**Kick-off: remote-controlled demolition robot with hydraulic breaker**

Our demolition crews take out walls, floors and furnace linings inside buildings. We want the operator outside the danger zone, with a tracked machine doing the breaking. We run these machines ourselves and pay for their repairs. Parts that wear or get hit must therefore change on site with hand tools, and the spares list must stay short.

Targets:

- **Weight:** 3.65 t without tool, plus a 450 kg breaker. Other tools weigh up to 500 kg.
- **Access:** it drives through an opening 1.35 m wide and 2.0 m high.
- **Reach to the tool's tip:** 5.5 m out from the turning axis and 5.8 m up.
- **Standing room at work:** no more than 2.6 × 3.1 m. It must not tip at full reach in any direction with the heaviest tool.
- **Coverage:** work on every side without driving, turning at 20°/s or more.
- **Travel:** 2.4 km/h, and ramps of 25°.
- **Breaker:** at least 750 J a blow and 1,000 blows a minute, without a break at 35 °C ambient.
- **Supply:** 400 V site power through a five-pole 63 A inlet to IEC 60309; 37 kW installed.
- **Safety:** the stop button and loss of radio both stop all motion, to EN ISO 13849-1, PL d. A cut hose must not drop the arm or a support.
- **Surroundings:** concrete dust, falling rubble, and a supply cable dragged behind.
- **Tool change:** one person, no special tools.

We plan 100 machines a year. The works cost should stay under €95,000 each, tooling included. Processes and suppliers are open. Please come back with a layout, the load cases behind it and a frank list of what it doesn't do.

**Design reasoning**

## What full reach asks for

The worst case is arm 1 upright, at its stop, and the rest of the arm level, with a 500 kg tool. The tool's weight then acts 4.62 m from the slew axis. I estimate the arm at 800 kg, centred 1.99 m out.

- At the arm's foot, 0.51 m ahead of the axis: (500 × 4.11 + 800 × 1.48) × 9.81 = 32 kNm.
- At the slew axis: (500 × 4.62 + 800 × 1.99) × 9.81 = 38 kNm.
- On a 25° ramp: 4,100 × 9.81 × sin 25° = 17 kN, plus about 2 kN of rolling drag.

## Narrow to travel, wide to work

| Question | Chosen | Alternative | Why it loses |
|---|---|---|---|
| Support | four folding outriggers | tracks alone | tipping 3.1 t·m against 2850 kg × 0.6 m = 1.7 t·m |
| Arm | three links: 900, 2,290, 1,208 mm | two links of 1.72 m | leaned back, the elbow stands 2.1 m high, above the doorway |
| Slew | 12-way oil swivel | hoses through the middle | they can't take the twist of a full turn either way |
| Arm structure | welded plate | castings | a pattern for each link at 100 a year works against the cost aim |
| Cylinders | 110 bore for all eight | a bore for each axis | more seals, pistons and glands to make and stock |

The outriggers hinge at the frame's ends. Down, they lift the tracks 115 mm and stand on 2.32 × 2.75 m. The short first link leans back to 126°, which keeps the knee low for travel.

## Each axis, need against supply

The pump's cut-off is 18 MPa, and seals take 5% of a cylinder's force.

| Axis | Needs | Has |
|---|---|---|
| Arm 1 | 32 kNm | 120 kN pull × 0.95 × 0.40 m = 46 kNm |
| Arm 2 | 31 kNm | 171 kN × 0.95 × 0.328 m = 53 kNm |
| Arm 3 | 11 kNm | 171 kN × 0.95 × 0.182 m = 30 kNm |
| Tool tilt | 3 kNm | about 12 kNm at its weakest, an estimate to test |
| Outrigger, lifting | 20 kN × 0.9 m = 18 kNm | 171 kN × 0.95 × 0.121 m = 20 kNm |
| Slew | 3 kNm to reach 22.5°/s in 2 s | 7 kNm, through 17 : 102 teeth |
| Tracks, together | 19 kN | 2 × 2.3 kNm / 0.192 m = 24 kN |

Cylinder 1 lifts on its rod side. If arm 1 could lean on to 50°, it would need 38 kNm, and a 110 bore would give 37.7 there, just short. The stop at 90°, below, lets it share the bore of the other seven.

With the arm out over a corner, one foot carries about 23 kN, or 21 kNm at the leg's pivot. The cylinder can't lift that, but it only has to hold it: its valve stays shut up to 25 MPa, which is 238 kN × 0.121 m = 29 kNm. Lifting has under a tenth in hand on an estimated weight, so its sum must be done again once the deck and cheeks are settled.

## Arms that can be braced against a wall

The operator will push with the chisel jammed. Cylinder 2 is strongest where its lever is 0.448 m: 171 kN × 0.95 × 0.448 m = 73 kNm. That leaves 73 × 3.91 / 5.05 = 57 kNm where its barrel is pinned to arm 2. The arm is a 150 mm square box of 10 mm plate with a section modulus of 220 cm³, so it sees about 260 MPa. Two 15 mm bracket plates help there. S355 yields at 355 MPa, which covers one such push, and a shock that opens the port reliefs at 25 MPa. That is at most 238 kN × 0.448 m = 107 kNm, and box and plates together have about 600 cm³: 180 MPa. The plates start 0.96 m from the knee. There the cylinder, at 14° to the arm, bends the box alone with 238 kN × sin 14° × 0.96 m = 55 kNm; with 230 kN of thrust that makes about 295 MPa. Each full push at 18 MPa makes 295 × 18 / 25 = 212 MPa there, where the plates' welds end. Their fatigue life isn't shown, and has to be worked out before release.

Arm 1 must straddle two cylinders. Two closed boxes, one near each end, take the twist from slewing.

Under the slew ring, a 560 mm pedestal with a 12 mm wall has a modulus of about 2,770 cm³: 38 kNm gives 14 MPa. Ribs and bulkheads carry its wall on down to the frame's floor.

Pivots are hardened pins of 50 and 60 mm in self-lubricating bronze bushes. Dust would get in at every open end, so each has a rubber ring: a wiper 7 mm wide outside each bush in a tube, and a soft ring round each end of a cylinder's eye bush. A split cone at each end locks the pin in its fork, so the fork doesn't wear. A cap and a bolt at each end release it.

## Breaker and hitch

The piston's net driving area is 1,106 − 286 = 820 mm². At 18 MPa over 60 mm that gives 886 J. I estimate 1,190 blows a minute on 92 l/min. The liner bears on its seal carrier at one face only; two would never bear together, so the carrier's inner face stands 0.3 mm clear.

Two shafts 303 mm apart spread into open hooks on the tool. A toggle on each side does this, with its knee 22 mm off the straight line and 3.5 mm of spread in hand. One screw a side tightens it. Links and hooks are wear steel; the links need it because the screw pulls beside them and twists them.

## Materials and making at 100 a year

| Pieces | Material | Process and what it asks |
|---|---|---|
| Frames, arms, legs | S355 | laser-cut, bent, welded; pivots bored after welding |
| Guards, tank, cabinet | S235 | laser-cut and bent; flat blanks |
| Hoods, corners, bumper, tail cover, leg caps | DC01 | drawn; open shapes, 3 mm |
| Barrels, rods, stop sleeve | S355 | turned; barrels honed, rods chromed |
| Pistons, glands | C45 | turned |
| Pins, percussion parts | 42CrMo4 | turned, hardened, ground |
| Hitch links, hooks | wear steel 450 HB | laser-cut, preheated for welding |
| Breaker body | cast steel | sand-cast with cored oil ways; seats bored |
| Soles | natural rubber | compression moulded |

Cutting leaves square edges on hoods, tail screen and plates, so all are broken before painting.

We buy the tracks, travel drives, slew ring and gearbox, swivel, motor, pump, valve bank, cooler and electrical devices. Their development would not pay at this volume.

## Power, oil and hoses

A 71 cm³ pump, its stroke limited to 65 cm³, gives 96 l/min at 1,470 rpm. At 18 MPa that is 29 kW of oil, or about 32 kW at the shaft of a 37 kW motor.

Steel tubes run from the valve bank to posts beside the arm. From there the hoses lie in an S that opens as arm 1 goes forward. The 28 mm hoses bend on 200 mm there, against a least radius of 120. They end at couplings under a steel roof near the elbow, so the exposed breaker hoses change alone. Valves on the cylinders hold arm and legs if a hose fails. The supply cable's grip pulls on a ring in the deck, not on the plug.

## Assembly and service

Build the lower frame with its drives, then add swivel, slew ring and upper frame, tracks and outriggers. Arm 1 and its cylinder go in while the body is open. Arms 2 and 3 follow, then hitch, breaker, power unit, tank, electrics and covers. Covers, guards and pins come off with spanners and hex keys.

## Check against the brief

- **Weight, 3.65 t + 450 kg:** missed. The budget is 4,100 kg; my estimate is 4,070 kg before oil and hoses, and some 64 l of oil in the tank alone weigh 55 kg. The 20 mm deck and cheeks must get thinner; how far has to be worked out, as it costs strength, and weight against tipping.
- **500 kg tools:** met by the arm's cylinders, as above.
- **Opening:** met; 1.20 m wide over the hood bolts and 1.72 m high over the hose fender, arm folded.
- **Reach:** met; 5.56 m out with arm 1 stopped at 90°, and 6.5 m up.
- **Standing room:** met; 2.32 × 2.75 m.
- **Tipping:** to be tested. Over the side, 2850 kg × 1.15 m = 3.3 t·m holds. With arm 1 leaning to 50° it would stand against 3.1 t·m, a thin margin for fast slewing. So a 264 mm sleeve on the rod of cylinder 1 stops arm 1 at 90°: tool and outer arm, some 1,150 kg, stay 0.58 m closer, which leaves about 2.4 t·m and 5.56 m of reach.
- **Coverage:** met; every side, 22.5°/s. The supply cable hangs from the turning tail, so the operator has to keep it from winding round the machine. The controller stops the slew after a full turn either way, which it reads from a multi-turn angle sensor in the swivel.
- **Travel:** speed met, 2.7 km/h. The drives have 24 kN for the ramp's 19; grip and balance on it are to be tested.
- **Breaker:** to be tested; 886 J and about 1,190 a minute calculated. Some 13 kW of heat over a 0.3 kW/K cooler puts the oil near 78 °C at 35 °C ambient, to be checked against the limits of oil, seals and hoses.
- **Supply:** inlet and 37 kW met; the current isn't shown yet. The motor is rated at 67 A, and with the pump's full 71 cm³ it would draw 67 × 35 / 37 = 63 A at the cut-off; the controls take 1 A more. So the pump's stroke is limited to 65 cm³: 96 l/min, at 67 × 32 / 37 = 58 A, or 59 A with the controls. That is only 4 A under the inlet's 63, on an estimated pump efficiency, and low mains voltage raises it. The draw at the lowest site voltage has to be worked out, then tested, and the stroke cut further if need be. For 1,000 blows a minute the breaker takes 92 × 1,000 / 1,190 = 77 l/min.
- **PL d:** not shown. Two channels drop two contactors in series, without the processor. The level must be calculated for the whole chain, from button and radio to contactors and valves, and then tested.
- **Cut hose:** to be tested on the first machine.
- **Rubble, dust and cable:** to be tested. The pivots have no grease that would push dust out, and depend on their rubber rings.
- **Tool change and site repair:** to be tested with a crew. The spares list is still to be drawn up: all eight cylinders share seals, piston and gland, but the pivot pins come in ten sizes.
- **€95,000:** not costed; that must be done, tooling included, before release. Shared cylinder parts, plate structures and bought drives serve it; dies for seven drawn shapes work against it.

Another weak spot: the controller board has a 21 mm clock track and two pads that are hard to solder, and its CAN transceiver may soon go off sale. Its layout has to be drawn again, round a transceiver that stays on sale.

The model below has neither the thinner deck and cheeks nor the board's new layout. The deck and cheeks hold up its release, as do the sums still owed above.

design.py (build123d, millimetres) builds the pieces and their assembly, and ends with product, the parts list, where each made piece names the folder of its shop programs. Its other words: bodies: what moves as one, the first standing still; joins: how the copies of a body hold; joints: a tree, each at 0 in the pose drawn; loops: pins that close a linkage; couples: gears, screws, belts and cables; followers: pushed along until they touch; cables: drawn only; order: each copy with the way it comes from, and how far; show: about six seconds of the product at work; digs: goes into the ground; yearly: how many are made in a year; spec: the ratings, loads, sizes and flows of such a product; drives: what moves each axis; tools: tool points with their payload. Part 1 of 6:

FILE: design.py
"""Tracked electro-hydraulic demolition robot, 3.65 t, with a 450 kg hydraulic breaker."""

import functools
import math
from collections import namedtuple

from build123d import *


SLEW, ARM1_ANGLE, ARM2_ANGLE, ARM3_ANGLE, TOOL_ANGLE = -3, 120.5, 36.5, -52.5, -93.5

# ---- Pivots
PIN, MAIN_PIN, PIN_PLAY = 50, 60, 0.05
BUSH_WALL, BUSH_GRIP, BUSH_LENGTH = 5, 0.07, 40
SIDE_PLAY, CAP_T, CAP_RIM, PIN_BOLT, PIN_THREAD = 0.5, 8, 8, 16, 28
CONE_L, CONE_WALLS, CONE_PROUD = 22, (1, 4.5), 0.5  # a split cone on each tapered pin end, which the cap drives into the fork
BOSS_D, MAIN_BOSS_D, WELD_GAP = 80, 100, 0.3
COARSE = {4: 0.7, 5: 0.8, 6: 1, 8: 1.25, 10: 1.5, 12: 1.75, 16: 2, 20: 2.5, 22: 2.5, 24: 3}
CLEAR = {4: 4.5, 5: 5.5, 6: 6.6, 8: 9, 10: 11, 12: 13.5, 16: 17.5, 20: 22}
HEX_HEAD = {6: (10, 4), 8: (13, 5.3), 10: (16, 6.4), 12: (18, 7.5), 16: (24, 10), 20: (30, 12.5)}  # ISO 4017
NUT_HEIGHT = {8: 6.8, 12: 10.8, 16: 14.8, 20: 18}  # ISO 4032
CIRCLIPS = {32: (30.3, 1.5, 38), 50: (47, 2, 60), 60: (57, 2, 70)}  # DIN 471: groove, thickness, outside
BUTTON_HEAD = {4: (7.6, 2.2), 5: (9.5, 2.75), 6: (10.5, 3.3), 8: (14, 4.4), 10: (17.5, 5.5)}  # ISO 7380
FINE = 1.5  # pitch of ports and glands
SYSTEM_BAR, TOOL_BAR, SHOCK_BAR = 180, 230, 250  # pump's cut-off; for the tool at most; port reliefs
SEAL_FRICTION = 0.05  # share of a cylinder's force

# ---- Cylinders: one bore for all
BORE, ROD_D = 110, 60
BARREL_D = {BORE: 125}
STOP_SLEEVE = (80, 264, 14)  # on the rod of cylinder 1, between piston and gland, it stops arm 1 upright: outside, length, and how far it grips the rod
EYE_RING = (12, 2.9)  # a soft ring round each end of an eye's bush, as the fork squeezes it: outside against the bush, and width
EYE_R, EYE_W, EYE_T, EYE_NECK, ROD_NECK = 45, 70, 65, 60, 48  # the bush, not the raw plate, sets an eye's width
TILT_SEAT = 65  # the rod of cylinder 4 has a pin of 60 in a wrapped bush
BASE_T, BASE_SPIGOT, PISTON_L, GLAND_L, GLAND_T, ROD_FREE = 14, 8, 55, 69, 10, 18
ROD_SPIGOT, ROD_LAND, ROD_BEVEL, BASE_LAND = (20, 8), 24, 15, 1.5  # weld grooves, filled flush: the rod's weld has 2375 mm2, 100 MPa at the port relief
GLAND_STEP, GLAND_THREAD_L, CYLINDER_PITCH = 5, 25, 2  # the gland's thread is a step larger than the bore, so that the seals pass it
THREAD_RELIEF, SEAL_LEAD = 5, 5  # behind the thread, a cone leads the seals into the bore
ROD_THREAD, ROD_THREAD_SPAN, ROD_RELIEF, ROD_RING_D, PISTON_THREAD_L = 45, (3, 47), 42, 48, 45
PISTON_NOSE, GLAND_NOSE, NOSE_RELIEF = 18, 18, 12  # the ports open beside these noses, so that no seal runs over a port
PISTON_SEAL, GUIDE_RING, GLAND_RING = (43, 8, -11), (20, 20, -3), (21, 5, -6)  # start, width, groove diameter against the bore
ROD_SEAL, ROD_GUIDES, WIPER = (31, 10, 10), ((5, 20, 3), (48, 20, 3)), (7, 70)  # likewise against the rod; at full stroke the outer guides are 83 apart
THREAD_RING, SQUEEZE = (ROD_THREAD_SPAN[1] + 0.5, 7, ROD_RELIEF - ROD_RING_D), 0.15
# Ports to ISO 9974-1, with the height of their banjo, their hose, and the l/min that their section of the valve bank passes
Port = namedtuple("Port", "thread stud bore boss height banjo hose flow")
ARM_PORT, LEG_PORT, PORT_HOLE = Port(22, 14, 13, 30, 20, 22, 22, 80), Port(16, 12, 9, 26, 18, 17, 16, 30), 16
LOAD_VALVE = (38, 16, 58, -19, 17)  # a counterbalance valve lies beside each port of the arm: half its length, its sides, its underside and top
LEG_VALVE_L, LEG_RELIEF = 40, (22, 48, 9)  # a relief valve lies across the hose end of each leg's valve: its section, length and top
BARREL_START = EYE_NECK + BASE_T
PISTON_START = BARREL_START + BASE_SPIGOT
DEAD_LENGTH = PISTON_START + PISTON_L + GLAND_L + GLAND_T + ROD_FREE + ROD_NECK
ARM_STROKE, LIFT_STROKE, LEG_STROKE = 496, 565, 240
GUARD_T, GUARD_HALF, GUARD_DEPTH, GUARD_GAP, GUARD_START, GUARD_EAR, GUARD_BEND = 3, 91, 65, 1, 135, 48, 6
SADDLE_AT, SADDLE_T, SADDLE_SCREWS, BLOCK_SCREWS, BLOCK_AT = 152, 20, 45, 18, 38
GUARD_TONGUE = (62, 75)  # the barrel guard's back runs on over the cylinder's base: half its width, and its distance from the pin
GUARD_EDGES, GUARD_SHORT = (24, 38), (75, 165)  # of the barrel's guard and the rod's: how far its sides reach past the axis, and how much shorter it is than the closed cylinder
SLIDE, SLIDE_SCREWS, SLIDE_PLAY = (30, 8), 8, 0.3  # the far end of the rod's guard rides on the edges of the barrel's, on two slides

# ---- Tracks: rubber track 300 x 52.5 x 78
TRACK_W, TRACK_Y, TRACK_Z, TRACK_PITCH, TRACK_LINKS, SPROCKET_TEETH = 300, 450, 352, 52.5, 78, 23
TRACK_IN, TRACK_OUT, LUG_TOP, HORN_IN, HORN_Y, TRACK_SLOT = 178, 218, 238, 152, (17, 42), 30
TOOTH_POCKET = (203, 35, 26)  # between the steel links: radius of its floor, length at mouth and floor
CORD_R = SPROCKET_TEETH * TRACK_PITCH / math.tau
WHEEL_X = (TRACK_LINKS - SPROCKET_TEETH) * TRACK_PITCH / 4
WHEEL_T, WHEEL_R, TOOTH_R = 25, 178, 200
HUB_D, HUB_BOLTS, HUB_CIRCLE, HUB_FLANGE = 200, 9, 123, 22
DRIVE_PILOT, DRIVE_BOLTS, DRIVE_CIRCLE, MOTOR_PLATE_T = 175, 8, 105, 15
MOTOR_PLATE_R, RIB_DEPTH, RIB_KNEE = 140, 60, 70  # with its two ribs the plate sees 70 MPa at the peak pull
BEAM_HALF, BEAM_T, BEAM_TOP, BEAM_LOW, BEAM_REAR, BEAM_BEND = 105, 10, 128, -142, -485, 15
ROLLER_X, ROLLER_Z, ROLLER_D, AXLE_D, AXLE_BUSH = (-318, 0, 318), -117, 121.8, 30, (38, 30)
AXLE_SEAL, AXLE_PLAY, AXLE_COLLAR, OIL_WAY = (52, 12), 2, (36, 8), 6  # rollers and idlers are sealed, and filled with oil through the axle
SKID_X, SKID_L, RAIL_X, RAIL_Z, RAIL_T, RAIL_Y = (-240, 265), 135, (437, 760), 52, 25, (60, 115)
NOTCH_X, NOTCH = 159, (24, 20)  # in the beam's lower edge
LID_X, LID_SCREWS = 116, ((-30, -38), (30, 38))
YOKE_X, YOKE_Y, YOKE_T, YOKE_H, BULKHEAD_X, IDLER_HUB_D = 500, 59, 20, 78, 180, 80
YOKE_PAD = (190, 56, 15)  # it slides on the beam's wall, and takes the side load of a turn

# ---- Lower frame
FRAME_LOW, FRAME_TOP, FRAME_T, SPINE_HALF, SPINE_T, CROSS_X, CROSS_T = 325, 522, 12, 135, 15, 300, 20
FRAME_WING, MOTOR_HOSE_X, HOSE_Z = 335, -540, 430
RIB_START, SPINE_BULKHEAD_X, SPINE_WINDOW = 30.25, 255, (176, 100)
BELLY_X, BELLY_OPENING, BELLY_COVER, BELLY_SCREWS = 158, (156, 180), (180, 240, 6), (50, 106)  # a spanner reaches the swivel's hoses from below
PEDESTAL_D, PEDESTAL_ARC, FLANGE_Z, FLANGE_D, RING_T = 560, 359.8, 635, 760, 25
RING_D, RACE_D, RING_LOW, RING_BOLTS, OUTER_CIRCLE, INNER_CIRCLE = 850, 744, 675, 24, 405, 345
SEAT_STEP, SEAT_PILOT, SEAT_SPAN = 5, RACE_D - 0.1, (590, 860)  # the ring's seats are milled into their plates after welding; the step centres it
CLAMP_CIRCLES, CLAMP_HOLES = (258, 361), 8  # for the screws that hold these plates on the mill
MODULE, RING_TEETH, PINION_TEETH, RING_FACE = 6, 102, 17, 56
PINION_X = -MODULE * (RING_TEETH - PINION_TEETH) / 2
SLEW_PILOT, SLEW_CIRCLE, SLEW_BOLTS, SLEW_FLANGE = 130, 95, 6, 20
SWIVEL_D, SWIVEL_CIRCLE, SWIVEL_TOP, TORQUE_BOLTS, TORQUE_T = 130, 45, 690, 92, 10
SWIVEL_HEAD, SWIVEL_BLOCK, SWIVEL_PITCH, SWIVEL_SEAT = (160, 120, 100), (130, 170, 130), 40, 26  # the port blocks of spool and housing: nuts of 22 across flats stand 40 apart

# ---- Outriggers: u runs outward from the pivot
LEG_PIVOT, LEG_SPLAY, LEG_FOLD = (1170, 227, 395), 6, 98
LEG_HALF, LEG_TAPER, LEG_T, LEG_BEND, LEG_ROOT_R, LEG_TOE = 118, 4.5, 8, 12, 65, 868
RIDGE_START, RIDGE_TOE, RIDGE_FALL, BELLY_END, LEG_FLANGE = (245, 149), -243, 0.3, 668, 55
LEG_ROD_PIN, LEG_BASE_PIN, LEG_TUBE_HALF, LEG_BOSS_OUT, ROD_BOSS_OUT = (625, -234), (-28, 158), 87, 125, 73
SOLE_T, FOOT_T, FOOT_BOLTS = 44, 10, ((703, 86), (903, 72))
FOOT_Z = SOLE_T - LEG_PIVOT[2]
BRACKET_X, BRACKET_T, BRACKET_WINDOW, BRACKET_LID_Z, BRACKET_SCREWS = (1102, 1235), 20, (164, 100), 418, 102
CAP_HINGE, CAP_TUBE_D, CAP_HALF, CAP_TAPER, CAP_KNEE, CAP_TIP, CAP_SHEET = (-187, 196), 28, 125, 2.5, (128, 232), (275, 135), 3
CAP_CROWN, CAP_FALL, CAP_SWING = 48, 0.12, 76
FOLD_ROOM = 5  # under the cap, the back stops short of the bracket when the leg is folded

# ---- Body
DECK_Z, DECK_T, SKIN_T, SEAM = 756, 20, 3, 3
DECK_TOP = DECK_Z + DECK_T
BODY_HALF, SLOT_HALF, RIM_T, WALL_T, WALL_REAR = 595, 215, 6, 8, 110
WALL_Y = SLOT_HALF + RIM_T
NOSE = ((330, 595), (560, 546), (700, 442), (765, 312), (798, 215), (815, 150))
TAIL = ((-725, 595), (-825, 532), (-882, 420), (-915, 220), (-934, 0))
KNEE_Z, CHIN, TUCK, NOSE_Z, NOSE_LEAN = 870, 62, 32, 1085, 0.5
TAIL_ROWS = ((890, 44), (1064, 6), (1263, 0), (1445, 24), (1554, 87), (1650, 182))  # height, set forward
HOOD_REAR, GUARD_X, GUARD_TOP, BUMPER_TOP, BUMPER_CHIN = -666, (-602, 225), 914, 900, 128
AIR_WINDOW = ((110, 1290, 25), (110, 1055, 25), (300, 955, 25), (520, 955, 35), (520, 1375, 35), (275, 1385, 25))
REVEAL_DEPTH, REVEAL_RAMP, REVEAL_LEDGE, REVEAL_FLOOR = 12, 28, 4, ((-838, 315, 1170), (-1, 0.22, 0))  # a sunk frame round each: the last is the plane in which its ramp ends
TAIL_SCOOP = ((-700, 0, 1626), 105, 24, 20)  # in the tail's top edge: where its floor starts, half its width, its fall to the rear, and the rise of its sides
# The hood's top, row by row: x, height of the roof, y of the roof's edge, y and height of the shoulder crease
ROOF_ROWS = ((-720, 1628, 415, 595, 1422), (-393, 1603, 425, 595, 1398), (-120, 1574, 430, 595, 1377), (62, 1548, 428, 595, 1363),
             (244, 1509, 410, 592, 1350), (407, 1459, 370, 560, 1338), (516, 1413, 325, 505, 1329), (607, 1364, 280, 420, 1321),
             (690, 1307, 260, 390, 1281), (770, 1245, 255, 390, 1221), (850, 1178, 255, 390, 1154))
ROOF_FALL, ROOF_CAMBER, ROOF_FRONT, ROOF_SCREWS = 0.088, 0.01, -140, (-620, -240)
PANEL = ((-638, 1382, 30), (292, 1322, 25), (394, 1134, 25), (244, 962, 25), (-638, 968, 30))
PANEL_DEPTH, PANEL_RAMP, HANDLE = 16, 36, (-548, 1014, 132, 44)
PANEL_CREASE = (-2.8, 2)  # the panel is deepest along a crease from its point: the crease's slope, and the angle at which the floor rises from it
STEP_Z, STEP_IN = (802, 838), 20  # a step runs along side guards and corners, under their knee
POCKET_Z, POCKET_DEPTH, POCKET_START, POCKET_RAKE = (908, 938, 1026, 1056), 16, 285, (0.75, 1, -0.66)  # in each corner; the last is square to its rear ramp
GUARD_RISE = ((244, GUARD_TOP), (416, 1092), (840, 1078))
GRILLE_LOW, GRILLE_HIGH, GRILLE_FALL, BLADES, BLADE_T, BLADE_W = (425, 1156), (344, 1309), 0.05, 7, 5, 24
POST_X, POST_T, POST_SCREW_Z, TAIL_SCREW_X, TAIL_TOP_X = (-548, 170), 15, 940, -681, -690
RIM_SCREWS, GUARD_SCREWS, GRILLE_SCREWS = ((250, 1472), (560, 1352), (750, 1112)), ((700, 805), (745, 905), (745, 1015)), ((650, 1185), (608, 1250))
HOOD_SCREW, GRILLE_RIB_Y, GRILLE_RIB = (170, 280), 500, (112, 136, 176)  # the rib along a blade: its back, the floor of its slots, its front
LAMP_AT, LAMP_D, LAMP_L, LAMP_STUD = (566, 332, 1212), 92, 66, 18
SIDE_SCREW, CORNER_SCREWS, BUMPER_SCREWS = (230, 525), ((300, 490), (600, 330)), ((-690, 420), (-725, 120))
CHEEK_Y, CHEEK_T, CHEEK_BOSS_OUT, CHEEK_REAR = 150, 20, 180, -826
CHEEK_OUT = CHEEK_Y + CHEEK_T
SCREEN_T, SCREEN_SCREWS, STOP_Z, INLET_Z, INLET_SCREWS, DISPLAY_Z = 4, (930, 1400), 1385, 990, 45, 1220
STOP_L = 110  # its head stands 15 proud of the tail cover
TONGUE, GRIP_X, GRIP_THREAD = (-934, 100, 45), -895, 20  # the deck reaches out under the inlet to a ring for the trailing cable's pulling grip: its end, and half its width at root and end

# ---- Power unit and electrics
MOTOR_AT, MOUNT_H, MOTOR_FEET, MOTOR_FOOT_T, MOTOR_CIRCLE = (-75, 380, 991), 35, (121, 400), 20, 150  # IEC 180, B35
MOUNT_THREAD = 18
MOTOR_SPIGOT, MOTOR_FLANGE_T = (250, 5), 20  # flange FF300
MOTOR_TRACK, BELL_L, PUMP_BOLTS, PUMP_PILOT = 279, 180, 90.5, 127  # SAE C two-bolt flange
TANK_X, TANK_Y, TANK_H, TANK_T, TANK_BEND, TANK_LID_T, TANK_FOOT_T, TANK_BOLT_IN = (-630, -170), (-510, -205), 560, 4, 8, 8, 8, 40
FILTER_X, BREATHER_X, SENSOR_X, LEAK_X, SUCTION_X, SUCTION_Z, DRAIN_Z = -530, -380, -290, -215, -370, 880, 805
LEAK_Y = {"breaker": -55, "pump": 0, "travel": 55, "slew": 110}  # each drain has a port of its own in the lid
FILTER_BOWL, FILTER_CIRCLE, FILTER_FLANGE = 100, 68, (160, 8)
STUB_D, STUB_BORE, STUB_BEAD, STUB_SPAN, SUCTION_HOSE = 50, 42, 53, (-10, 33), 62
VALVE_AT, VALVE_SECTIONS, VALVE_PITCH, VALVE_PORT_Y, VALVE_BOLTS, VALVE_H = (208, -375), 14, 44, 25, (320, 70), 120  # the largest nuts on it are 36 across flats
COOLER_X, COOLER_Z, COOLER_W, COOLER_BOLTS = (-790, -650), (930, 1370), 290, ((-755, 1040), (-755, 1330))
BOX_AT, BOX_SIZE, BOX_BACK_T, BOX_WALL_T, BOX_POST = (-380, 1400), (570, 250, 180), 12, 4, 20
BOX_BOLTS, BOX_GLANDS, GASKET_T, BOX_LID_T = ((235, 105), (-135, 105)), ((-75, 32), (-20, 20), (25, 20), (70, 20)), 4, 4
GASKET_GAP = 3  # the gasket is squeezed by a quarter
VENTS, VENT_HOLE, VENT_SCREWS = {"Cabinet fan": (190, 45), "Cabinet outlet": (-195, 12)}, 92, 54  # place on the lid and depth behind it; 60 m3/h take 100 W away at 5 K
EARTH_AT, LID_EARTH, CHEEK_EARTH, SCREEN_EARTH_Y, EARTH_H, STUD_L = (165, -100), (90, -85), (-745, 1470), -130, 18, 8
INLET_BOX_L, INLET_GLAND = 90, 55
BOX_UNITS = {"Soft starter": ((-218, 0), (60, 160, 150)), "Reversing contactor": ((-115, -27), (114, 112, 130)), "Contactor": ((-18, -27), (55, 114, 130)),
             "Circuit breaker": ((46, -10), (55, 140, 149)), "Phase relay": ((90, -10), (23, 90, 95)), "Safety relay": ((118, -10), (23, 100, 115)),
             "Power supply": ((-85, 72), (110, 50, 120)), "Fuse block": ((95, 86), (50, 24, 60))}
BOARD_AT, BOARD_SIZE, BOARD_HOLES, BOARD_T, SPACER_H = (200, 0), (110, 160), (49, 74), 1.6, 12
BOARD_PLUGS = {"supply": (-44, 48), "contactor": (-44, 20), "starter": (-44, -8), "sensors": (-44, -42), "radio": (44, 48), "stop": (44, 20), "panel": (44, -12),
               "valves": (18, -68), "lamps": (-14, -68)}
RADIO_AT, RADIO_BOLTS = (-430, 1530), 60

# ---- Arm: u along each link, v across it
ARM_FOOT, ARM1_L, ARM2_L, ARM3_L = (510, 845), 900, 2290, 1208
ARM1_LIMITS, ARM2_LIMITS, ARM3_LIMITS, HITCH_LIMITS = (90, 126), (54, 132), (-100, 0), (-16, 130)
CYL1_BASE, CYL1_ROD = (-540, 1150), (400, 45)
ANCHOR_AT, ANCHOR_TUBE, ANCHOR_Y, ANCHOR_T = (CYL1_BASE[0] - 115, CYL1_BASE[1]), (110, 85), 55, 20
CYL2_ROD, CYL2_BASE, CYL3_BASE, CYL3_ROD, CYL4_BASE = (455, -54), (1141, -173), (1284, -183), (266, -182), (10, 218)
ARM1_IN, ARM1_T, ARM1_BOSS_OUT, FOOT_TUBE_D, WEB_T = 100, 25, 130, 120, 10
ARM1_WEB_L, ARM1_WEB_V = 200, 40  # at each end of arm 1, two webs between two cross webs close a box, which takes the slew's twist
CROSS_WEB_VENT = 20  # a hole in each cross web, just over the lower web, vents and drains the box
CROSS_WEB_U, CROSS_WEB, ARM1_LUG_Y, ARM1_LUG_T = (318, 535), (110, 20), 50, 15  # two lugs carry the pins close beside the rod eyes, to two cross webs
ARM2_HALF, ARM2_T, ARM2_BEND, ARM2_TUBE_END, FISH_MOUTH = 75, 10, 15, 2140, 150
HEAD_T, HEAD_R, WRAP_T, FORK_OUT, ARM_BRACKET_T = 20, 65, 6, 90, 15
CLAMPS, CLAMP_T, FENDER_U, FENDER_SCREWS, FENDER_PAD_T = ((395, ARM2_HALF, 0), (1195, FORK_OUT, -14)), 12, 790, (830, 890), 10
SHIELD_U, SHIELD_T, SHIELD_SCREWS = (1750, 2170), 4, ((1834, -33), (1886, 25))
CLAMP_HALF, CLAMP_SPLIT, CLAMP_BAR, CLAMP_SCREWS, FENDER_RISE, FENDER_RIB, FENDER_T = 94, 48, 24, 84, (149, 325), 48, 6
# Bulkhead fittings to ISO 8434-1, for tubes of 12, 16 and 20 with bores of 8, 12 and 16: thread, and size across flats
BULKHEAD_FLATS = {20: 27, 24: 32, 30: 41}
# The hoses along each side of arm 2: section of the valve bank, diameter, place in the clamps, place in the bulkhead, and their fitting there with its thread and
# its length, to the end of the next hose's ferrule; the last is the breaker's drain
Hose = namedtuple("Hose", "section d clamp at fitting thread length")
ARM_HOSES = (Hose(3, 22, 34, (118, 40), "Hose coupling", 24, 215), Hose(4, 28, 0, (160, -8), "Tool coupling", 30, 330), Hose(5, 22, -34, (118, -70), "Hose union", 24, 100),
             Hose(None, 12, 60, (162, 44), "Drain coupling", 20, 220))
# Steel tubes lead from the valve bank to a post on each cheek. From there the hoses lie in an S beside arm 1, which opens as the arm goes forward: its distance from
# the middle, its mean radius, the centre of its first bend, and that of its second on arm 2. Those of cylinders 2 and 3 make a second S inside it, on the left
Loop = namedtuple("Loop", "y radius foot knee")
ARM_LOOP, INNER_LOOP, INNER_LANES, TUBES = Loop(194, 200, (510, 1140), (240, -220)), Loop(165, 176, (510, 1196), (120, -255)), (-45, -15, 15, 45), {22: 16, 28: 20}
HOSE_POST_X, POST_BAR, POST_BAR_RIM = 420, 18, 22  # a bar's depth, and how far its screws lie beyond the outer hoses
ARM3_IN, ARM3_T, ARM3_HALF, ELBOW_OUT, LINK_PIVOT = 65.5, 15, 68, 112, 1028
CLIP_AT, CLIP_PITCH, CLIP_H = (205, -5), 20, 34
LINK_L, LINK_ROD_PIN, LINK_IN, LINK_T, PUSH_L, PUSH_W, PUSH_H, PUSH_TUBE_D = 400, (298, 72), 100, 25, 245, 100, 62, 95
LINK_BOSS_D = 90
HITCH_PIN, HITCH_KNEE, HITCH_IN, HITCH_T, KNEE_PIN = (85, 291), (9, 110), 86, 20, 32
TOGGLE_V, TOGGLE_U, TOGGLE_T, TOGGLE_Y, TOGGLE_HOLE, TOGGLE_WASHER = 172, (-14, 54), 25, 146, 22, 10
HITCH_OUT, HOOK_PLAY = HITCH_IN + 2 * HITCH_T, 4  # a side, between the links and a tool's hooks, and between the shafts' ends and its covers
HOOK_IN, HOOK_T, HOOK_COVER_T, ADAPTER_U, ADAPTER_T, TOOL_AXIS = HITCH_OUT + HOOK_PLAY, 25, 8, 166, 20, 142
SHAFT_HALF, HITCH_WAY = HOOK_IN + HOOK_T - HOOK_PLAY, math.degrees(math.atan2(HITCH_PIN[1], HITCH_PIN[0]))

# ---- Breaker: z runs from the flange toward the tip, x forward
TOOL_FLANGE, TOOL_FLANGE_T, TOOL_NOTCH = (490, 426), 30, (-85, 75, 112)
TOOL_BOLTS = ((-215, 60), (-205, 190), (-125, 190), (125, 190), (205, 190), (215, 60))
# z, rear, front, half width, rear and front corner radius
BREAKER_ROWS = ((TOOL_FLANGE_T, -128, 184, 100, 30, 80), (70, -118, 168, 98, 28, 80), (150, -114, 158, 96, 28, 78), (380, -110, 134, 92, 26, 64),
                (425, -106, 106, 88, 24, 24), (700, -106, 106, 88, 24, 24), (720, -118, 118, 100, 24, 24), (790, -118, 118, 100, 24, 24))
BREAKER_L, DRAFT = BREAKER_ROWS[-1][0], 1.5
CORE_D, SEAT_D, SEAT_L, COLLAR_D, SLIDING_FIT = 132, 140, 228, 160, 0.05
# The liner's seat narrows by a step ahead of each seal, so that a seal touches nothing on its way in but its own lead-in: where each cone starts, and the size behind it
SEAT_STEPS, STEP_FALL, STEP_LEAD = ((TOOL_FLANGE_T, 146), (69, 144), (381, 142), (416, SEAT_D)), 2, 3
HAMMER_D, HAMMER_STEMS, HAMMER_Z, HAMMER_LAND, HAMMER_WAIST = 92, (84, 90), (46, 555), (208, 380), (305, 331, 84)
BRAKE_D, BRAKE_GAP, BRAKE_Z = 104, 0.25, (190, 211)  # the piston's collar, its play in the liner's pocket, and the pocket's mouth and floor
CHISEL_PLAY, HAMMER_STROKE, LINER_TOP, LINER_END, CARRIER_END = 20, 70, 15, 435, 455
LINER_BORES, LINER_STEPS, CARRIER_FACE, STEM_GAP = (112, 110), (76, 401), 384, 0.08  # head and carrier slide into the liner's ends, which are stepped like its seat
GALLERIES = {"feed": (92, 120), "switched": (140, 160), "return": (180, 292), "signal": (304, 324), "lift": (354, 380), "upper drain": (50, 68), "lower drain": (398, 416)}
POCKETS = {"feed": 28, "switched": 20, "return": 26, "signal": 20}  # how much of a gallery is carried across to the spool
LINER_PORTS, GALLERY_D = ((59, 6, 2), (150, 18, 4), (288, 6, 4), (308, 6, 4), (370, 16, 4), (407, 6, 2)), 126  # z, diameter, count
LINER_SEALS = [((z, 6.5, -8), size) for z, (_, size) in zip((36, 76, 387, 422), SEAT_STEPS)]
HEAD_RINGS, CARRIER_RINGS = ([((z, 5, -6), size) for z, size in zip(at, LINER_BORES)] for at in ((36, 88), (420, 388)))
HEAD_SEAL, HEAD_DRAIN, HEAD_DOME, HEAD_NOSE = (52, 8, 8), (66, 6, 6), (110, -76, 14), 100  # the dome's diameter, top and roof
CARRIER_DRAIN, CARRIER_SEAL, CARRIER_WIPER, DRAIN_HOLE = (404, 6, 3), (438, 10, 10), (451, 5, 6), 4
JACK_SCREW, JACK_CIRCLES = 8, {"head": 70, "liner": 66, "carrier": 61}  # tapped holes by which the three are drawn apart for new seals
LID_T, LID_PROUD, LID_BOLTS, LID_RIM = 20, 2, ((-85, 52), (25, 94), (112, 44)), 15  # the lid bears on head and valve cap, not on the flange
WAY_X, WAY_D, WAY_BEND, HOSE_BORE, PILOT_WAY, POCKET_W = -100, 28, 25, 19, 14, 40  # cast and drilled oil ways, and valve pockets
DRAIN_WAY, DRAIN_D, DRAIN_PORT = (38, 92), 18, (20, 114, 148)  # the cast drain's direction and distance from the bore's axis
SPOOL_X, SPOOL_D, SPOOL_STEM, SPOOL_NECK, SPOOL_STROKE, SPOOL_TOP, SPOOL_FLOOR = 108, 32, 22, 20, 16, 55, 245
SPOOL_LANDS, SPOOL_BORE, SPOOL_VENT = ((114, 129), (187, SPOOL_FLOOR - 0.5)), 14, (200, 8)
VALVE_CAP_D, VALVE_CAP_SEAT, VALVE_CAP_END, CAP_SEAL = 44, 34, 85, (42, 4, -4)
CHISEL_D, CHISEL_TIP, CHISEL_POINT, TOOL_BUSH_END, TOOL_BUSH_D = 95, 1370, 142, 858, 135
CHISEL_HEAD, THRUST_Z = 75, (568, 578)  # the chisel's cone bears on a shoulder in the bush, which takes the feed and the rebound
GREASE_Z, GREASE_GROOVE, GREASE_WAY = 770, (10, 4), 6  # chisel paste, from a nipple on the left side
BUSH_SCREW_Z, BUSH_SCREW, BUSH_DOG, DOG_HOLE = 740, (16, 35), (12, 8), 12.5  # the screw beside it, whose dog keeps the bush in and its grease hole in line
RETAINER_Y, RETAINER_Z, RETAINER_W, RETAINER_T, RETAINER_X, LOCK_PIN_X = 44, 660, 75, 20, (-118, 70), -94
LOCK_BOSS_X, LOCK_PIN_L = -130, 140
RETAINER_SLOT = (RETAINER_W + 0.4, RETAINER_T + 0.4)
VALVE_BOSS_Y, PLUGS, PLUG_SIZES, TOOL_PORT, NIPPLE_L = 144, ((-92, 178), (-45, 208), (12, 174)), (22, 22, 16), (-45, 118, 148), 45
TOOL_THREAD, ELBOW_NECK, ELBOW_BEND, FERRULE_L, ELBOW_LEAN = 26, 22, (40, 45), 45, 65  # ports to ISO 9974-1; the fittings' radius and angle, and the way that they lean from x
VALVE_BOSS = ((-118, 150, 12), (50, 146, 12), (62, 188, 15), (-50, 240, 22), (-112, 212, 15))
ACCUMULATOR_Z, ACCUMULATOR_X, ACCUMULATOR_D, ACCUMULATOR_CIRCLE, ACCUMULATOR_BOLTS = 185, -168, 190, 76, 6
LINK_MOUTH, BREAKER_KG, TOOL_KG = -117, 400, 500  # the plugged oil way; the breaker with its adapter as drawn, and the most that the arm carries


# ======== Sketches and features that the pieces share

Eye = namedtuple("Eye", "x y r")
FLOOR, SIDE, END = Plane.XY, Plane.XZ, Plane.YZ


def sin(angle):
    return math.sin(math.radians(angle))


def cos(angle):
    return math.cos(math.radians(angle))


def tan(angle):
    return math.tan(math.radians(angle))


def swung(origin, angle, u, v=0):
    """The point u along and v across a link that leaves origin at angle."""
    return origin[0] + u * cos(angle) - v * sin(angle), origin[1] + u * sin(angle) + v * cos(angle)


def heading(a, b):
    return math.degrees(math.atan2(b[1] - a[1], b[0] - a[0]))


def ring(radius, count, start=0):
    return [swung((0, 0), start + 360 * k / count, radius) for k in range(count)]


def both_sides(points):
    return [(x, side * y) for x, y in points for side in (1, -1)]


def corners(x, y):
    return both_sides([(x, y), (-x, y)])


def outline(*stations):
    """A face through corners (x, y), rounded corners (x, y, r) and, counter-clockwise, round ends Eye(x, y, r)."""
    wheels = [s if isinstance(s, Eye) else Eye(s[0], s[1], 0) for s in stations]
    runs = []
    for a, b in zip(wheels, wheels[1:] + wheels[:1]):
        out = heading(a, b) - math.degrees(math.acos((a.r - b.r) / math.dist(a[:2], b[:2])))
        runs.append((swung(a, out, a.r), swung(b, out, b.r), out))
    edges = []
    for wheel, before, after in zip(wheels, runs[-1:] + runs, runs):
        if wheel.r:
            edges.append(Edge.make_three_point_arc(before[1], swung(wheel, before[2] + (after[2] - before[2]) % 360 / 2, wheel.r), after[0]))
        edges.append(Edge.make_line(after[0], after[1]))
    face = Face(Wire(edges))
    for s in stations:
        if len(s) == 3 and s[2] and not isinstance(s, Eye):
            face = face.fillet_2d(s[2], [min(face.vertices(), key=lambda v: math.dist((v.X, v.Y), s[:2]))])
    return face if face.normal_at().Z > 0 else -face


def mirrored(*half):
    """An outline that is symmetric about the sketch's x axis, from one half."""
    return outline(*half, *[(p[0], -p[1], *p[2:]) for p in reversed(half) if p[1]])


def shifted(points, distance, closed=False):
    """The corners of a polyline after its lines have moved to their left."""
    lines = [heading(a, b) for a, b in zip(points, [*points[1:], points[0]])]
    lines = [lines[-1], *lines] if closed else [lines[0], *lines[:-1], lines[-2]]
    turns = [(b - a + 180) % 360 - 180 for a, b in zip(lines, lines[1:])]
    return [(*swung(p, a + turn / 2, 0, distance / cos(turn / 2)), turn) for p, a, turn in zip(points, lines, turns)]


def folded(points, thickness, radius):
    """The section of a sheet that lies to the left of a polyline and is bent at its corners."""
    far = shifted(points, thickness)
    near = [(*p, (radius + thickness * (f[2] > 0)) * bool(f[2])) for p, f in zip(points, far)]
    return outline(*near, *[(x, y, (radius + thickness * (turn < 0)) * bool(turn)) for x, y, turn in reversed(far)])


def holes(points, diameter):
    with Locations(*points):
        Circle(diameter / 2, mode=Mode.SUBTRACT)


def section(*profile):
    """The half section (z, diameter) of a turned piece, to revolve about Z."""
    return SIDE * outline(*[(d / 2, z) for z, d in profile])


def sleeve(outside, bore, start, end, lead=1):
    """The half section of a sleeve with lead-ins."""
    return section((start, bore + 2 * lead), (start, outside - 2 * lead), (start + lead, outside), (end - lead, outside),
                   (end, outside - 2 * lead), (end, bore + 2 * lead), (end - lead, bore), (start + lead, bore))


def along(point, direction):
    return Location(Plane(point, z_dir=direction))


def tap(places, size, depth, pitch=None):
    """Blind tapped holes; each place looks into the metal."""
    pitch = pitch or COARSE[size]
    with Locations(*places):
        Cylinder(size / 2, depth, align=(Align.CENTER, Align.CENTER, Align.MIN), mode=Mode.SUBTRACT)
        Cylinder(round(size - pitch, 1) / 2, depth + 3 * pitch, align=(Align.CENTER, Align.CENTER, Align.MIN), mode=Mode.SUBTRACT)


def drum(diameter, start, end, at=((0, 0),), plane=FLOOR, mode=Mode.ADD):
    """Round features along a plane's normal."""
    with Locations(*[plane.location * Pos(x, y, (start + end) / 2) for x, y in at]):
        Cylinder(diameter / 2, abs(end - start), mode=mode)


def block(x, y, z, mode=Mode.ADD):
    with Locations((sum(x) / 2, sum(y) / 2, sum(z) / 2)):
        Box(abs(x[1] - x[0]), abs(y[1] - y[0]), abs(z[1] - z[0]), mode=mode)


def hexagon(flats, start, end):
    points = ring(flats / 2 / cos(30), 6)
    extrude(FLOOR.offset(start) * outline(*points), end - start)


# ======== Fasteners, pins, bushes and bosses


def shank(size, length):
    return section((0, 0), (0, size), (0.6 - length, size), (-length, size - 1.2), (-length, 0))


def make_bolt(size, length):
    with BuildPart() as bolt:
        revolve(shank(size, length), Axis.Z)
        hexagon(HEX_HEAD[size][0], 0, HEX_HEAD[size][1])
    return bolt.part


def make_screw(size, length):
    head, height = BUTTON_HEAD[size]
    with BuildPart() as screw:
        revolve(shank(size, length), Axis.Z)
        revolve(section((0, 0), (0, head), (0.2 * height, head), (0.7 * height, 0.75 * head), (height, 0.42 * head), (height, 0)), Axis.Z)
    return screw.part


def make_nut(size):
    with BuildPart() as nut:
        hexagon(HEX_HEAD[size][0], 0, NUT_HEIGHT[size])
        Hole(size / 2)
    return nut.part


def make_shoulder_screw():
    with BuildPart() as screw:
        drum(10, -16, 0)
        drum(12, 0, 8)
        drum(18, 8, 17)
    return screw.part


def make_pin(diameter, half):
    d = diameter - PIN_PLAY
    root, tip = (diameter - 2 * wall for wall in CONE_WALLS)
    taper = (root - tip) / CONE_L
    end = [(round(half + CONE_PROUD - CONE_L - (d - root) / taper, 2), d), (half, tip + CONE_PROUD * taper)]
    with BuildPart() as pin:
        revolve(section((-half, 0), *[(-z, size) for z, size in reversed(end)], *end, (half, 0)), Axis.Z)
        tap([along((0, 0, side * half), (0, 0, -side)) for side in (1, -1)], PIN_BOLT, PIN_THREAD)
    return pin.part


def make_pin_cone(diameter):
    """It stands proud of pin and fork, so that the cap's bolt wedges it between them and the pin can't turn."""
    root, tip = (diameter - 2 * wall for wall in CONE_WALLS)
    with BuildPart() as cone:
        revolve(section((-CONE_L, root), (-CONE_L, diameter - 0.6), (1 - CONE_L, diameter), (0, diameter), (0, tip)), Axis.Z)
        block((0, diameter), (-1, 1), (-CONE_L, 0), Mode.SUBTRACT)
    return cone.part


def circlip_groove(start, size):
    floor, thickness, _ = CIRCLIPS[size]
    return groove((start, thickness + 0.15, floor - size), size, size - PIN_PLAY)


def make_circlip(size):
    floor, thickness, outside = CIRCLIPS[size]
    with BuildPart() as clip:
        drum(outside, 0, thickness)
        drum(floor, 0, thickness, mode=Mode.SUBTRACT)
        block((0, outside), (-2, 2), (0, thickness), Mode.SUBTRACT)
    return clip.part


def make_pin_cap(diameter):
    d = diameter + 2 * CAP_RIM
    with BuildPart() as cap:
        revolve(section((0, CLEAR[PIN_BOLT]), (0, d), (CAP_T - 3, d), (CAP_T, d - 6), (CAP_T, CLEAR[PIN_BOLT])), Axis.Z)
    return cap.part


def make_bush(bore, outside, length):
    with BuildPart() as bush:
        revolve(sleeve(outside + BUSH_GRIP, bore + PIN_PLAY, 0, length, 0.5), Axis.Z)
    return bush.part


def make_boss(outside, bore, length):
    """One eye of a fork: welded into its plate, then bored in line with its twin."""
    with BuildPart() as boss:
        revolve(sleeve(outside, bore, 0, length), Axis.Z)
    return boss.part


def make_pivot_tube(outside, pin, half):
    """A tube with a seat at each end, for a bush and the wiper outside it."""
    seat, floor = pin + 2 * BUSH_WALL, half - BUSH_LENGTH - WIPER[0]
    with BuildPart() as tube:
        revolve(sleeve(outside, seat - 4, -half, half), Axis.Z)
        for side in (1, -1):
            revolve(section((side * half, 0), (side * half, seat + 2), (side * (half - 1), seat), (side * floor, seat), (side * floor, 0)), Axis.Z, mode=Mode.SUBTRACT)
    return tube.part


def make_flat(length, width, thickness):
    with BuildPart() as flat:
        with BuildSketch():
            Rectangle(length, width)
        extrude(amount=thickness)
    return flat.part


# ======== Cylinders: z runs from the base pin toward the rod, the ports look along +x


def barrel_end(stroke):
    return PISTON_START + PISTON_L + stroke + GLAND_L


def ports(stroke):
    return PISTON_START + PISTON_NOSE - PORT_HOLE / 2, barrel_end(stroke) - GLAND_L + GLAND_NOSE / 2


def make_cylinder_eye(neck=EYE_NECK, seat=PIN + 2 * BUSH_WALL):
    """A rod's eye has a hole for the rod's spigot."""
    with BuildPart() as eye:
        with BuildSketch(SIDE):
            add(outline(Eye(0, 0, EYE_R), (EYE_R, neck), (-EYE_R, neck)))
        extrude(amount=EYE_T / 2, both=True)
        drum(seat, -EYE_W, EYE_W, plane=SIDE, mode=Mode.SUBTRACT)
        if neck == ROD_NECK:
            drum(ROD_SPIGOT[0], neck - ROD_SPIGOT[1], neck, mode=Mode.SUBTRACT)
    return eye.part


def make_cylinder_base(bore):
    """Bevelled for a weld through the barrel's wall, which the spigot backs; the eye stands on it with a fillet of 10 all round."""
    outside, land = BARREL_D[bore], bore + 2 * BASE_LAND
    with BuildPart() as base:
        revolve(section((EYE_NECK, 0), (EYE_NECK, outside - 2), (EYE_NECK + 1, outside), (BARREL_START - (outside - land) / 2, outside), (BARREL_START, land),
                        (BARREL_START, bore - 0.4), (PISTON_START - 0.5, bore - 0.4), (PISTON_START, bore - 1.4), (PISTON_START, 0)), Axis.Z)
    return base.part


def make_barrel(bore, stroke):
    end, outside, thread = barrel_end(stroke), BARREL_D[bore], bore + GLAND_STEP
    relief = end - GLAND_THREAD_L - THREAD_RELIEF
    with BuildPart() as barrel:
        revolve(section((BARREL_START, bore), (BARREL_START, outside), (end, outside), (end, thread + 2), (end - 1, thread), (relief, thread), (relief, thread - CYLINDER_PITCH),
                        (relief - SEAL_LEAD, bore)), Axis.Z)
        drum(PORT_HOLE, 0, outside, [(0, z) for z in ports(stroke)], END, Mode.SUBTRACT)
    return barrel.part


def make_port_boss(port):
    spigot, floor, core = PORT_HOLE - 0.4, port.height - port.stud - 2.5, port.thread - FINE
    with BuildPart() as boss:
        revolve(section((-5, port.bore), (-5, spigot), (0, spigot), (0, port.boss), (port.height, port.boss), (port.height, port.thread), (floor, port.thread), (floor, core),
                        (floor - 2.5, core), (floor - 2.5, port.bore)), Axis.Z)
    return boss.part


def groove(seat, size, land):
    """A groove in a land, for a ring that bears on a bore or a rod of that size."""
    start, width, depth = seat
    return (start, land), (start, size + depth), (start + width, size + depth), (start + width, land)


def make_piston(bore):
    d, nose = bore - 0.3, bore - NOSE_RELIEF
    with BuildPart() as piston:
        revolve(section((0, ROD_THREAD), (0, nose), (PISTON_NOSE, nose), (PISTON_NOSE, d), *groove(GUIDE_RING, bore, d), *groove(PISTON_SEAL, bore, d), (PISTON_L - 1, d),
                        (PISTON_L, d - 2), (PISTON_L, ROD_RING_D), (PISTON_THREAD_L, ROD_RING_D), (PISTON_THREAD_L, ROD_THREAD)), Axis.Z)
        drum(8, 0, 10, ring(36, 2), mode=Mode.SUBTRACT)  # for a pin spanner
    return piston.part


def make_gland(bore):
    """Its inner end lies at z = 0."""
    spigot, nose, rod, top, outside = bore - 0.1, bore - NOSE_RELIEF, ROD_D + 0.3, GLAND_L + GLAND_T, BARREL_D[bore]
    thread, seats = GLAND_L - GLAND_THREAD_L, [p for seat in sorted((ROD_SEAL, *ROD_GUIDES)) for p in groove(seat, ROD_D, rod)]
    with BuildPart() as gland:
        revolve(section((0, rod), (0, nose), (GLAND_NOSE, nose), (GLAND_NOSE, spigot), *groove(GLAND_RING, bore, spigot), (thread, spigot), (thread, bore + GLAND_STEP),
                        (GLAND_L - 4, bore + GLAND_STEP), (GLAND_L - 4, bore), (GLAND_L, bore), (GLAND_L, outside), (top - 2, outside), (top, outside - 4),
                        (top, WIPER[1]), (top - WIPER[0], WIPER[1]), (top - WIPER[0], rod), *reversed(seats)), Axis.Z)
        drum(8, top - 10, top, ring(47, 2, 90), mode=Mode.SUBTRACT)  # for a pin spanner
    return gland.part


def rod_end(stroke):
    return DEAD_LENGTH + stroke - ROD_NECK - PISTON_START


def make_rod(stroke):
    """Its origin is the piston's rear face; the ring that seals the piston's thread lies in the relief. A spigot centres it in its eye."""
    (start, end), face, spigot = ROD_THREAD_SPAN, rod_end(stroke), ROD_SPIGOT[0] - 0.1
    tip = face + ROD_SPIGOT[1] - 1
    with BuildPart() as rod:
        revolve(section((start, 0), (start, ROD_THREAD), (end, ROD_THREAD), (end, ROD_RELIEF), (PISTON_L, ROD_RELIEF), (PISTON_L, ROD_D - 3), (PISTON_L + 4, ROD_D),
                        (face - ROD_BEVEL, ROD_D), (face, ROD_LAND), (face, spigot), (tip - 0.5, spigot), (tip, spigot - 1), (tip, 0)), Axis.Z)
    return rod.part


def make_stop_sleeve():
    """Its end at the piston grips the rod; once the piston is off, the gland drives it off too."""
    (outside, length, grip), bore, tight = STOP_SLEEVE, ROD_D + 1, ROD_D - 0.02
    with BuildPart() as stop:
        revolve(section((0, bore), (0, outside - 2), (1, outside), (length - 1, outside), (length, outside - 2), (length, bore), (grip, bore), (grip, tight), (1, tight)), Axis.Z)
    return stop.part


def make_seal(seat, size):
    """As it lies in its groove before it is squeezed against the bore or rod."""
    _, width, depth = seat
    bore, outside = sorted((size + depth, size - depth * SQUEEZE / (1 - SQUEEZE)))
    with BuildPart() as seal:
        revolve(sleeve(outside, bore, 0, width - 0.2, (outside - bore) / 4.6), Axis.Z)
    return seal.part


def make_guide_ring(seat, size):
    _, width, depth = seat
    bore, outside = sorted((size + depth, size + math.copysign(0.06, depth)))
    with BuildPart() as guide:
        revolve(sleeve(outside, bore, 0, width - 0.2, 0.2), Axis.Z)
    return guide.part


def make_leg_valve():
    """It holds the leg until the rod side is fed, or up to the relief pressure, and lies flat along the barrel, to pass under the leg's back."""
    size, length, top = LEG_RELIEF
    with BuildPart() as valve:
        block((-LEG_VALVE_L, 14), (-11, 11), (0, LEG_PORT.banjo))
        block((-LEG_VALVE_L, size - LEG_VALVE_L), (-length / 2, length / 2), (top - size, top))
        drum(LEG_PORT.thread, -LEG_PORT.stud, 0)
    return valve.part


def banjo(port):
    half = port.thread / 2 + 3
    block((-half, half), (-half, half), (0, port.banjo))
    drum(port.thread, -port.stud, 0)


def make_port_elbow():
    with BuildPart() as elbow:
        banjo(LEG_PORT)
    return elbow.part


def make_arm_valve():
    """Oil leaves the cylinder only while the other side's pressure holds this valve open, or above the relief pressure; the hose goes into either end."""
    half, near, far, low, top = LOAD_VALVE
    with BuildPart() as valve:
        banjo(ARM_PORT)
        block((-half, half), (near, far), (low, top))
        block((-12, 12), (0, near), (1, top - 1))
    return valve.part


def guard_channel(step):
    half, depth = GUARD_HALF + step * (GUARD_T + GUARD_GAP), GUARD_DEPTH + step * (GUARD_T + GUARD_GAP)
    return folded([(60, -half), (-depth, -half), (-depth, half), (60, half)], GUARD_T, GUARD_BEND + step * (GUARD_T + GUARD_GAP))


def make_barrel_guard(stroke):
    end, edge, (half, start) = DEAD_LENGTH + stroke - GUARD_SHORT[0], GUARD_EDGES[0], GUARD_TONGUE
    with BuildPart() as guard:
        extrude(guard_channel(0), end, both=True)
        with BuildSketch(SIDE):
            add(outline(Eye(0, 0, GUARD_EAR), (edge, GUARD_START), (edge, end, 4), (-80, end), (-80, GUARD_START), (-GUARD_EAR, GUARD_START, 3)))
            holes([(0, 0)], PIN + 2 * CAP_RIM + 2)
        extrude(amount=2 * GUARD_HALF, both=True, mode=Mode.INTERSECT)
        with BuildSketch(END.offset(-GUARD_DEPTH)):
            add(outline((-half, start, 10), (half, start, 10), (half, GUARD_START), (-half, GUARD_START)))
        extrude(amount=-GUARD_T)
        drum(CLEAR[8], -80, 0, [(y, SADDLE_AT) for y in (SADDLE_SCREWS, -SADDLE_SCREWS)], END, Mode.SUBTRACT)
    return guard.part

SLIDE_X, SLIDE_Y = (GUARD_EDGES[0] + SLIDE_PLAY + GUARD_EDGES[1]) / 2, GUARD_HALF + GUARD_T + GUARD_GAP


def slide_at(stroke):
    """From the rod's pin; at full stroke the slide still lies wholly on the barrel's guard."""
    return DEAD_LENGTH + stroke - GUARD_SHORT[1] - SLIDE[0] / 2 - 2


def make_guard_slide():
    with BuildPart() as slide:
        with BuildSketch():
            RectangleRounded(SLIDE[0], 2 * (GUARD_EDGES[1] - SLIDE_X), 2)
            holes(ring(SLIDE_SCREWS, 2), 6)
        extrude(amount=SLIDE[1])
    return slide.part


def make_rod_guard(stroke, ears=False):
    """It slides over the barrel's guard; z runs back from the rod's pin."""
    end, edge, start, depth = DEAD_LENGTH + stroke - GUARD_SHORT[1], GUARD_EDGES[1], 95, GUARD_DEPTH + GUARD_T + GUARD_GAP
    nose, half = ([(-50, start, 3), Eye(0, 0, GUARD_EAR), (edge, 140)], GUARD_TONGUE[0]) if ears else ([(-30, start), (edge, 170)], EYE_T / 2)
    with BuildPart() as guard:
        extrude(guard_channel(1), end, both=True)
        with BuildSketch(SIDE):
            add(outline(*nose, (edge, end, 4), (-85, end), (-85, start)))
            holes([(SLIDE_X, slide_at(stroke) + z) for z in (SLIDE_SCREWS, -SLIDE_SCREWS)], CLEAR[6])
            if ears:
                holes([(0, 0)], PIN + 2 * CAP_RIM + 2)
        extrude(amount=2 * GUARD_HALF, both=True, mode=Mode.INTERSECT)
        with BuildSketch(END.offset(-depth)):
            add(outline((-half, BLOCK_AT - 13, 8), (half, BLOCK_AT - 13, 8), (half, start), (-half, start)))
            holes([(y, BLOCK_AT) for y in (BLOCK_SCREWS, -BLOCK_SCREWS)], CLEAR[8])
        extrude(amount=-GUARD_T)
    return guard.part


def make_guard_saddle():
    with BuildPart() as saddle:
        with BuildSketch():
            add(outline((-GUARD_DEPTH, -58), (-28, -58), (-28, 58), (-GUARD_DEPTH, 58)))
            holes([(0, 0)], BARREL_D[BORE])
        extrude(amount=SADDLE_T / 2, both=True)
        tap([along((-GUARD_DEPTH, y, 0), (1, 0, 0)) for y in (SADDLE_SCREWS, -SADDLE_SCREWS)], 8, 12)
    return saddle.part


def make_guard_block():
    depth = GUARD_DEPTH + GUARD_T + GUARD_GAP
    with BuildPart() as pad:
        block((-depth, -EYE_R), (-30, 30), (-SADDLE_T / 2, SADDLE_T / 2))
        tap([along((-depth, y, 0), (1, 0, 0)) for y in (BLOCK_SCREWS, -BLOCK_SCREWS)], 8, 12)
    return pad.part


# ======== Tracks: origin between the wheels, on their axes' height


def on_track(link, radius, ahead=0):
    """The point of the track at a link's place, that far from the wheels' axes."""
    run, bend = 2 * WHEEL_X, math.pi * CORD_R
    s = (link * TRACK_PITCH + bend / 2) % (2 * run + 2 * bend)
    side, s = (1, s) if s < run + bend else (-1, s - run - bend)
    x, z = swung((-WHEEL_X + max(s - bend, 0), 0), 90 + math.degrees(min(s, bend) / CORD_R), radius, ahead)
    return side * x, side * z


def oval(radius):
    return outline(Eye(-WHEEL_X, 0, radius), Eye(WHEEL_X, 0, radius))


def cleat(link, root, tip, root_w, tip_w):
    return outline(on_track(link, root, -root_w / 2), on_track(link, tip, -tip_w / 2), on_track(link, tip, tip_w / 2), on_track(link, root, root_w / 2))


def make_track():
    """A steel link with two horns lies across it at each pitch; the sprocket's teeth pull on the links, and the idler runs on them."""
    links = range(TRACK_LINKS)
    with BuildPart() as track:
        with BuildSketch(SIDE):
            add(oval(TRACK_OUT))
            add(oval(TRACK_IN), mode=Mode.SUBTRACT)
        extrude(amount=TRACK_W / 2, both=True)
        for side in (1, -1):
            lugs = [cleat(k + 0.5, TRACK_OUT - 6, LUG_TOP - 1, 66, 52) for k in links if k % 2 == (side > 0)]
            extrude([SIDE.offset(side * TRACK_SLOT / 2) * lug for lug in lugs], side * (TRACK_W - TRACK_SLOT) / 2)
            horns = [cleat(k + 0.5, TRACK_IN + 3, HORN_IN, 28, 14) for k in links]
            extrude([SIDE.offset(side * HORN_Y[0]) * horn for horn in horns], side * (HORN_Y[1] - HORN_Y[0]))
        extrude([SIDE * cleat(k, TRACK_IN - 2, *TOOTH_POCKET) for k in links], TRACK_SLOT / 2, both=True, mode=Mode.SUBTRACT)
    return track.part


def make_sprocket():
    tooth = outline((WHEEL_R - 3, -13), (TOOTH_R, -5, 3), (TOOTH_R, 5, 3), (WHEEL_R - 3, 13))
    with BuildPart() as sprocket:
        with BuildSketch():
            Circle(WHEEL_R)
            with PolarLocations(0, SPROCKET_TEETH, 180):
                add(tooth)
            holes([(0, 0)], HUB_D + 0.5)
            holes(ring(HUB_CIRCLE, HUB_BOLTS), 18)
        extrude(amount=WHEEL_T / 2, both=True)
    return sprocket.part


def make_travel_motor():
    """z points outward from the middle of the track."""
    with BuildPart() as motor:
        drum(DRIVE_PILOT - 0.5, -BEAM_HALF - 60, -BEAM_HALF)
        block((-60, 60), (-55, 55), (-BEAM_HALF - 115, -BEAM_HALF - 60))
        drum(245, -BEAM_HALF, -BEAM_HALF + HUB_FLANGE)
        drum(150, -BEAM_HALF + HUB_FLANGE, 70)
        drum(12, -BEAM_HALF, -BEAM_HALF + HUB_FLANGE, ring(DRIVE_CIRCLE, DRIVE_BOLTS), mode=Mode.SUBTRACT)
    return motor.part


def make_travel_hub():
    face, rear = -WHEEL_T / 2, -BEAM_HALF + HUB_FLANGE + 0.2
    with BuildPart() as hub:
        revolve(section((rear, 150.1), (rear, 215), (face - HUB_FLANGE, 215), (face - HUB_FLANGE, 284), (face, 284), (face, HUB_D), (92, HUB_D), (100, 184),
                        (100, 90), (106, 84), (106, 0), (70.2, 0), (70.2, 150.1)), Axis.Z)
        drum(16, face - HUB_FLANGE, face, ring(HUB_CIRCLE, HUB_BOLTS), mode=Mode.SUBTRACT)
        drum(18, 100, 104, ring(68, 2, 40))
    return hub.part


def make_left_beam_half():
    # two angles, welded along the top, make a channel that is too deep for the brake
    with BuildPart() as beam:
        extrude(END * folded([(BEAM_HALF, BEAM_LOW), (BEAM_HALF, BEAM_TOP), (0, BEAM_TOP)], BEAM_T, BEAM_BEND), 900, both=True)
        with BuildSketch(SIDE):
            add(outline((BEAM_REAR, BEAM_LOW), (700, BEAM_LOW, 20), (785, -95, 8), (785, -72), (810, -60, 8), (810, 60, 8), (785, 72), (785, 94, 8),
                        (505, 94, 6), (505, BEAM_TOP + 5), (BEAM_REAR, BEAM_TOP + 5)))
            holes([(x, ROLLER_Z) for x in ROLLER_X], CLEAR[16])
            holes([(LID_X + x, z) for x, z in LID_SCREWS], 8)
            with Locations((NOTCH_X, BEAM_LOW), (-NOTCH_X, BEAM_LOW)):
                RectangleRounded(NOTCH[0], 2 * NOTCH[1], 10, mode=Mode.SUBTRACT)
            holes([(LID_X, 0)], 64)  # the grease gun reaches the tensioner here
            with Locations(*[(sum(RAIL_X) / 2, z) for z in (RAIL_Z, -RAIL_Z)]):
                Rectangle(RAIL_X[1] - RAIL_X[0] + WELD_GAP, RAIL_T + WELD_GAP, mode=Mode.SUBTRACT)
        extrude(amount=2 * BEAM_HALF, both=True, mode=Mode.INTERSECT)
    return beam.part


def make_right_beam_half():
    with BuildPart() as beam:
        mirror(make_left_beam_half(), SIDE)
    return beam.part


def make_beam_end():
    """It reaches inboard, to +y, as far as the motor plate's ribs."""
    inboard, outboard = BEAM_HALF + MOTOR_PLATE_T + RIB_DEPTH + 8, BEAM_HALF + 8
    with BuildPart() as plate:
        with BuildSketch(END):
            with Locations(((inboard - outboard) / 2, 0)):
                RectangleRounded(inboard + outboard, 2 * MOTOR_PLATE_R + 14, 12)
        extrude(amount=-CROSS_T)
    return plate.part


def make_beam_bulkhead():
    half = BEAM_HALF - BEAM_T
    with BuildPart() as plate:
        with BuildSketch(END):
            add(outline((-half, -70), (half, -70), (half, 90), (-half, 90)))
            holes([(0, 0)], CLEAR[20])
        extrude(amount=-CROSS_T)
    return plate.part


MOTOR_REACH = WHEEL_X + BEAM_REAR - CROSS_T


def make_motor_plate():
    """Its origin is the sprocket's axis."""
    with BuildPart() as plate:
        with BuildSketch(SIDE):
            add(outline(Eye(0, 0, MOTOR_PLATE_R), (MOTOR_REACH, -MOTOR_PLATE_R), (MOTOR_REACH, MOTOR_PLATE_R)))
            holes([(0, 0)], DRIVE_PILOT)
            holes(ring(DRIVE_CIRCLE, DRIVE_BOLTS), CLEAR[12])
        extrude(amount=MOTOR_PLATE_T / 2, both=True)
    return plate.part


def make_motor_rib():
    with BuildPart() as rib:
        with BuildSketch():
            add(outline((0, 0), (MOTOR_REACH, 0), (MOTOR_REACH, RIB_DEPTH), (RIB_KNEE, RIB_DEPTH, 30), (0, 15)))
        extrude(amount=MOTOR_PLATE_T / 2, both=True)
    return rib.part


def make_track_skid():
    half, top = BEAM_HALF + 8, HORN_IN - 2
    with BuildPart() as skid:
        extrude(END * folded([(half, 88), (half, top), (-half, top), (-half, 88)], 8, 12), SKID_L / 2, both=True)
    return skid.part


def make_grease_lid():
    with BuildPart() as lid:
        with BuildSketch():
            RectangleRounded(100, 116, 34)
            holes(LID_SCREWS, CLEAR[8])
        extrude(amount=4)
    return lid.part


def bushed_bore(half, step=0):
    """The seats of the seals and, behind them, of the bushes; step narrows the bore between the bushes."""
    (seat, depth), (bore, length) = AXLE_SEAL, AXLE_BUSH
    inside = [(half, seat + 1), (half - 0.5, seat), (half - depth, seat), (half - depth, bore + 1), (half - depth - 0.5, bore)]
    if step:
        inside += [(half - depth - length, bore), (half - depth - length, bore - step)]
    return [*inside, *[(-z, d) for z, d in reversed(inside)]]


def make_roller():
    half, waist = BEAM_HALF - BEAM_T - AXLE_PLAY, 2 * (HORN_IN + ROLLER_Z) - 4
    tread = [(-half, ROLLER_D - 6), (3 - half, ROLLER_D), (-HORN_Y[1] - 3, ROLLER_D), (-HORN_Y[1] - 3, waist)]
    with BuildPart() as roller:
        revolve(section(*tread, *[(-z, d) for z, d in reversed(tread)], *bushed_bore(half, 1)), Axis.Z)
    return roller.part
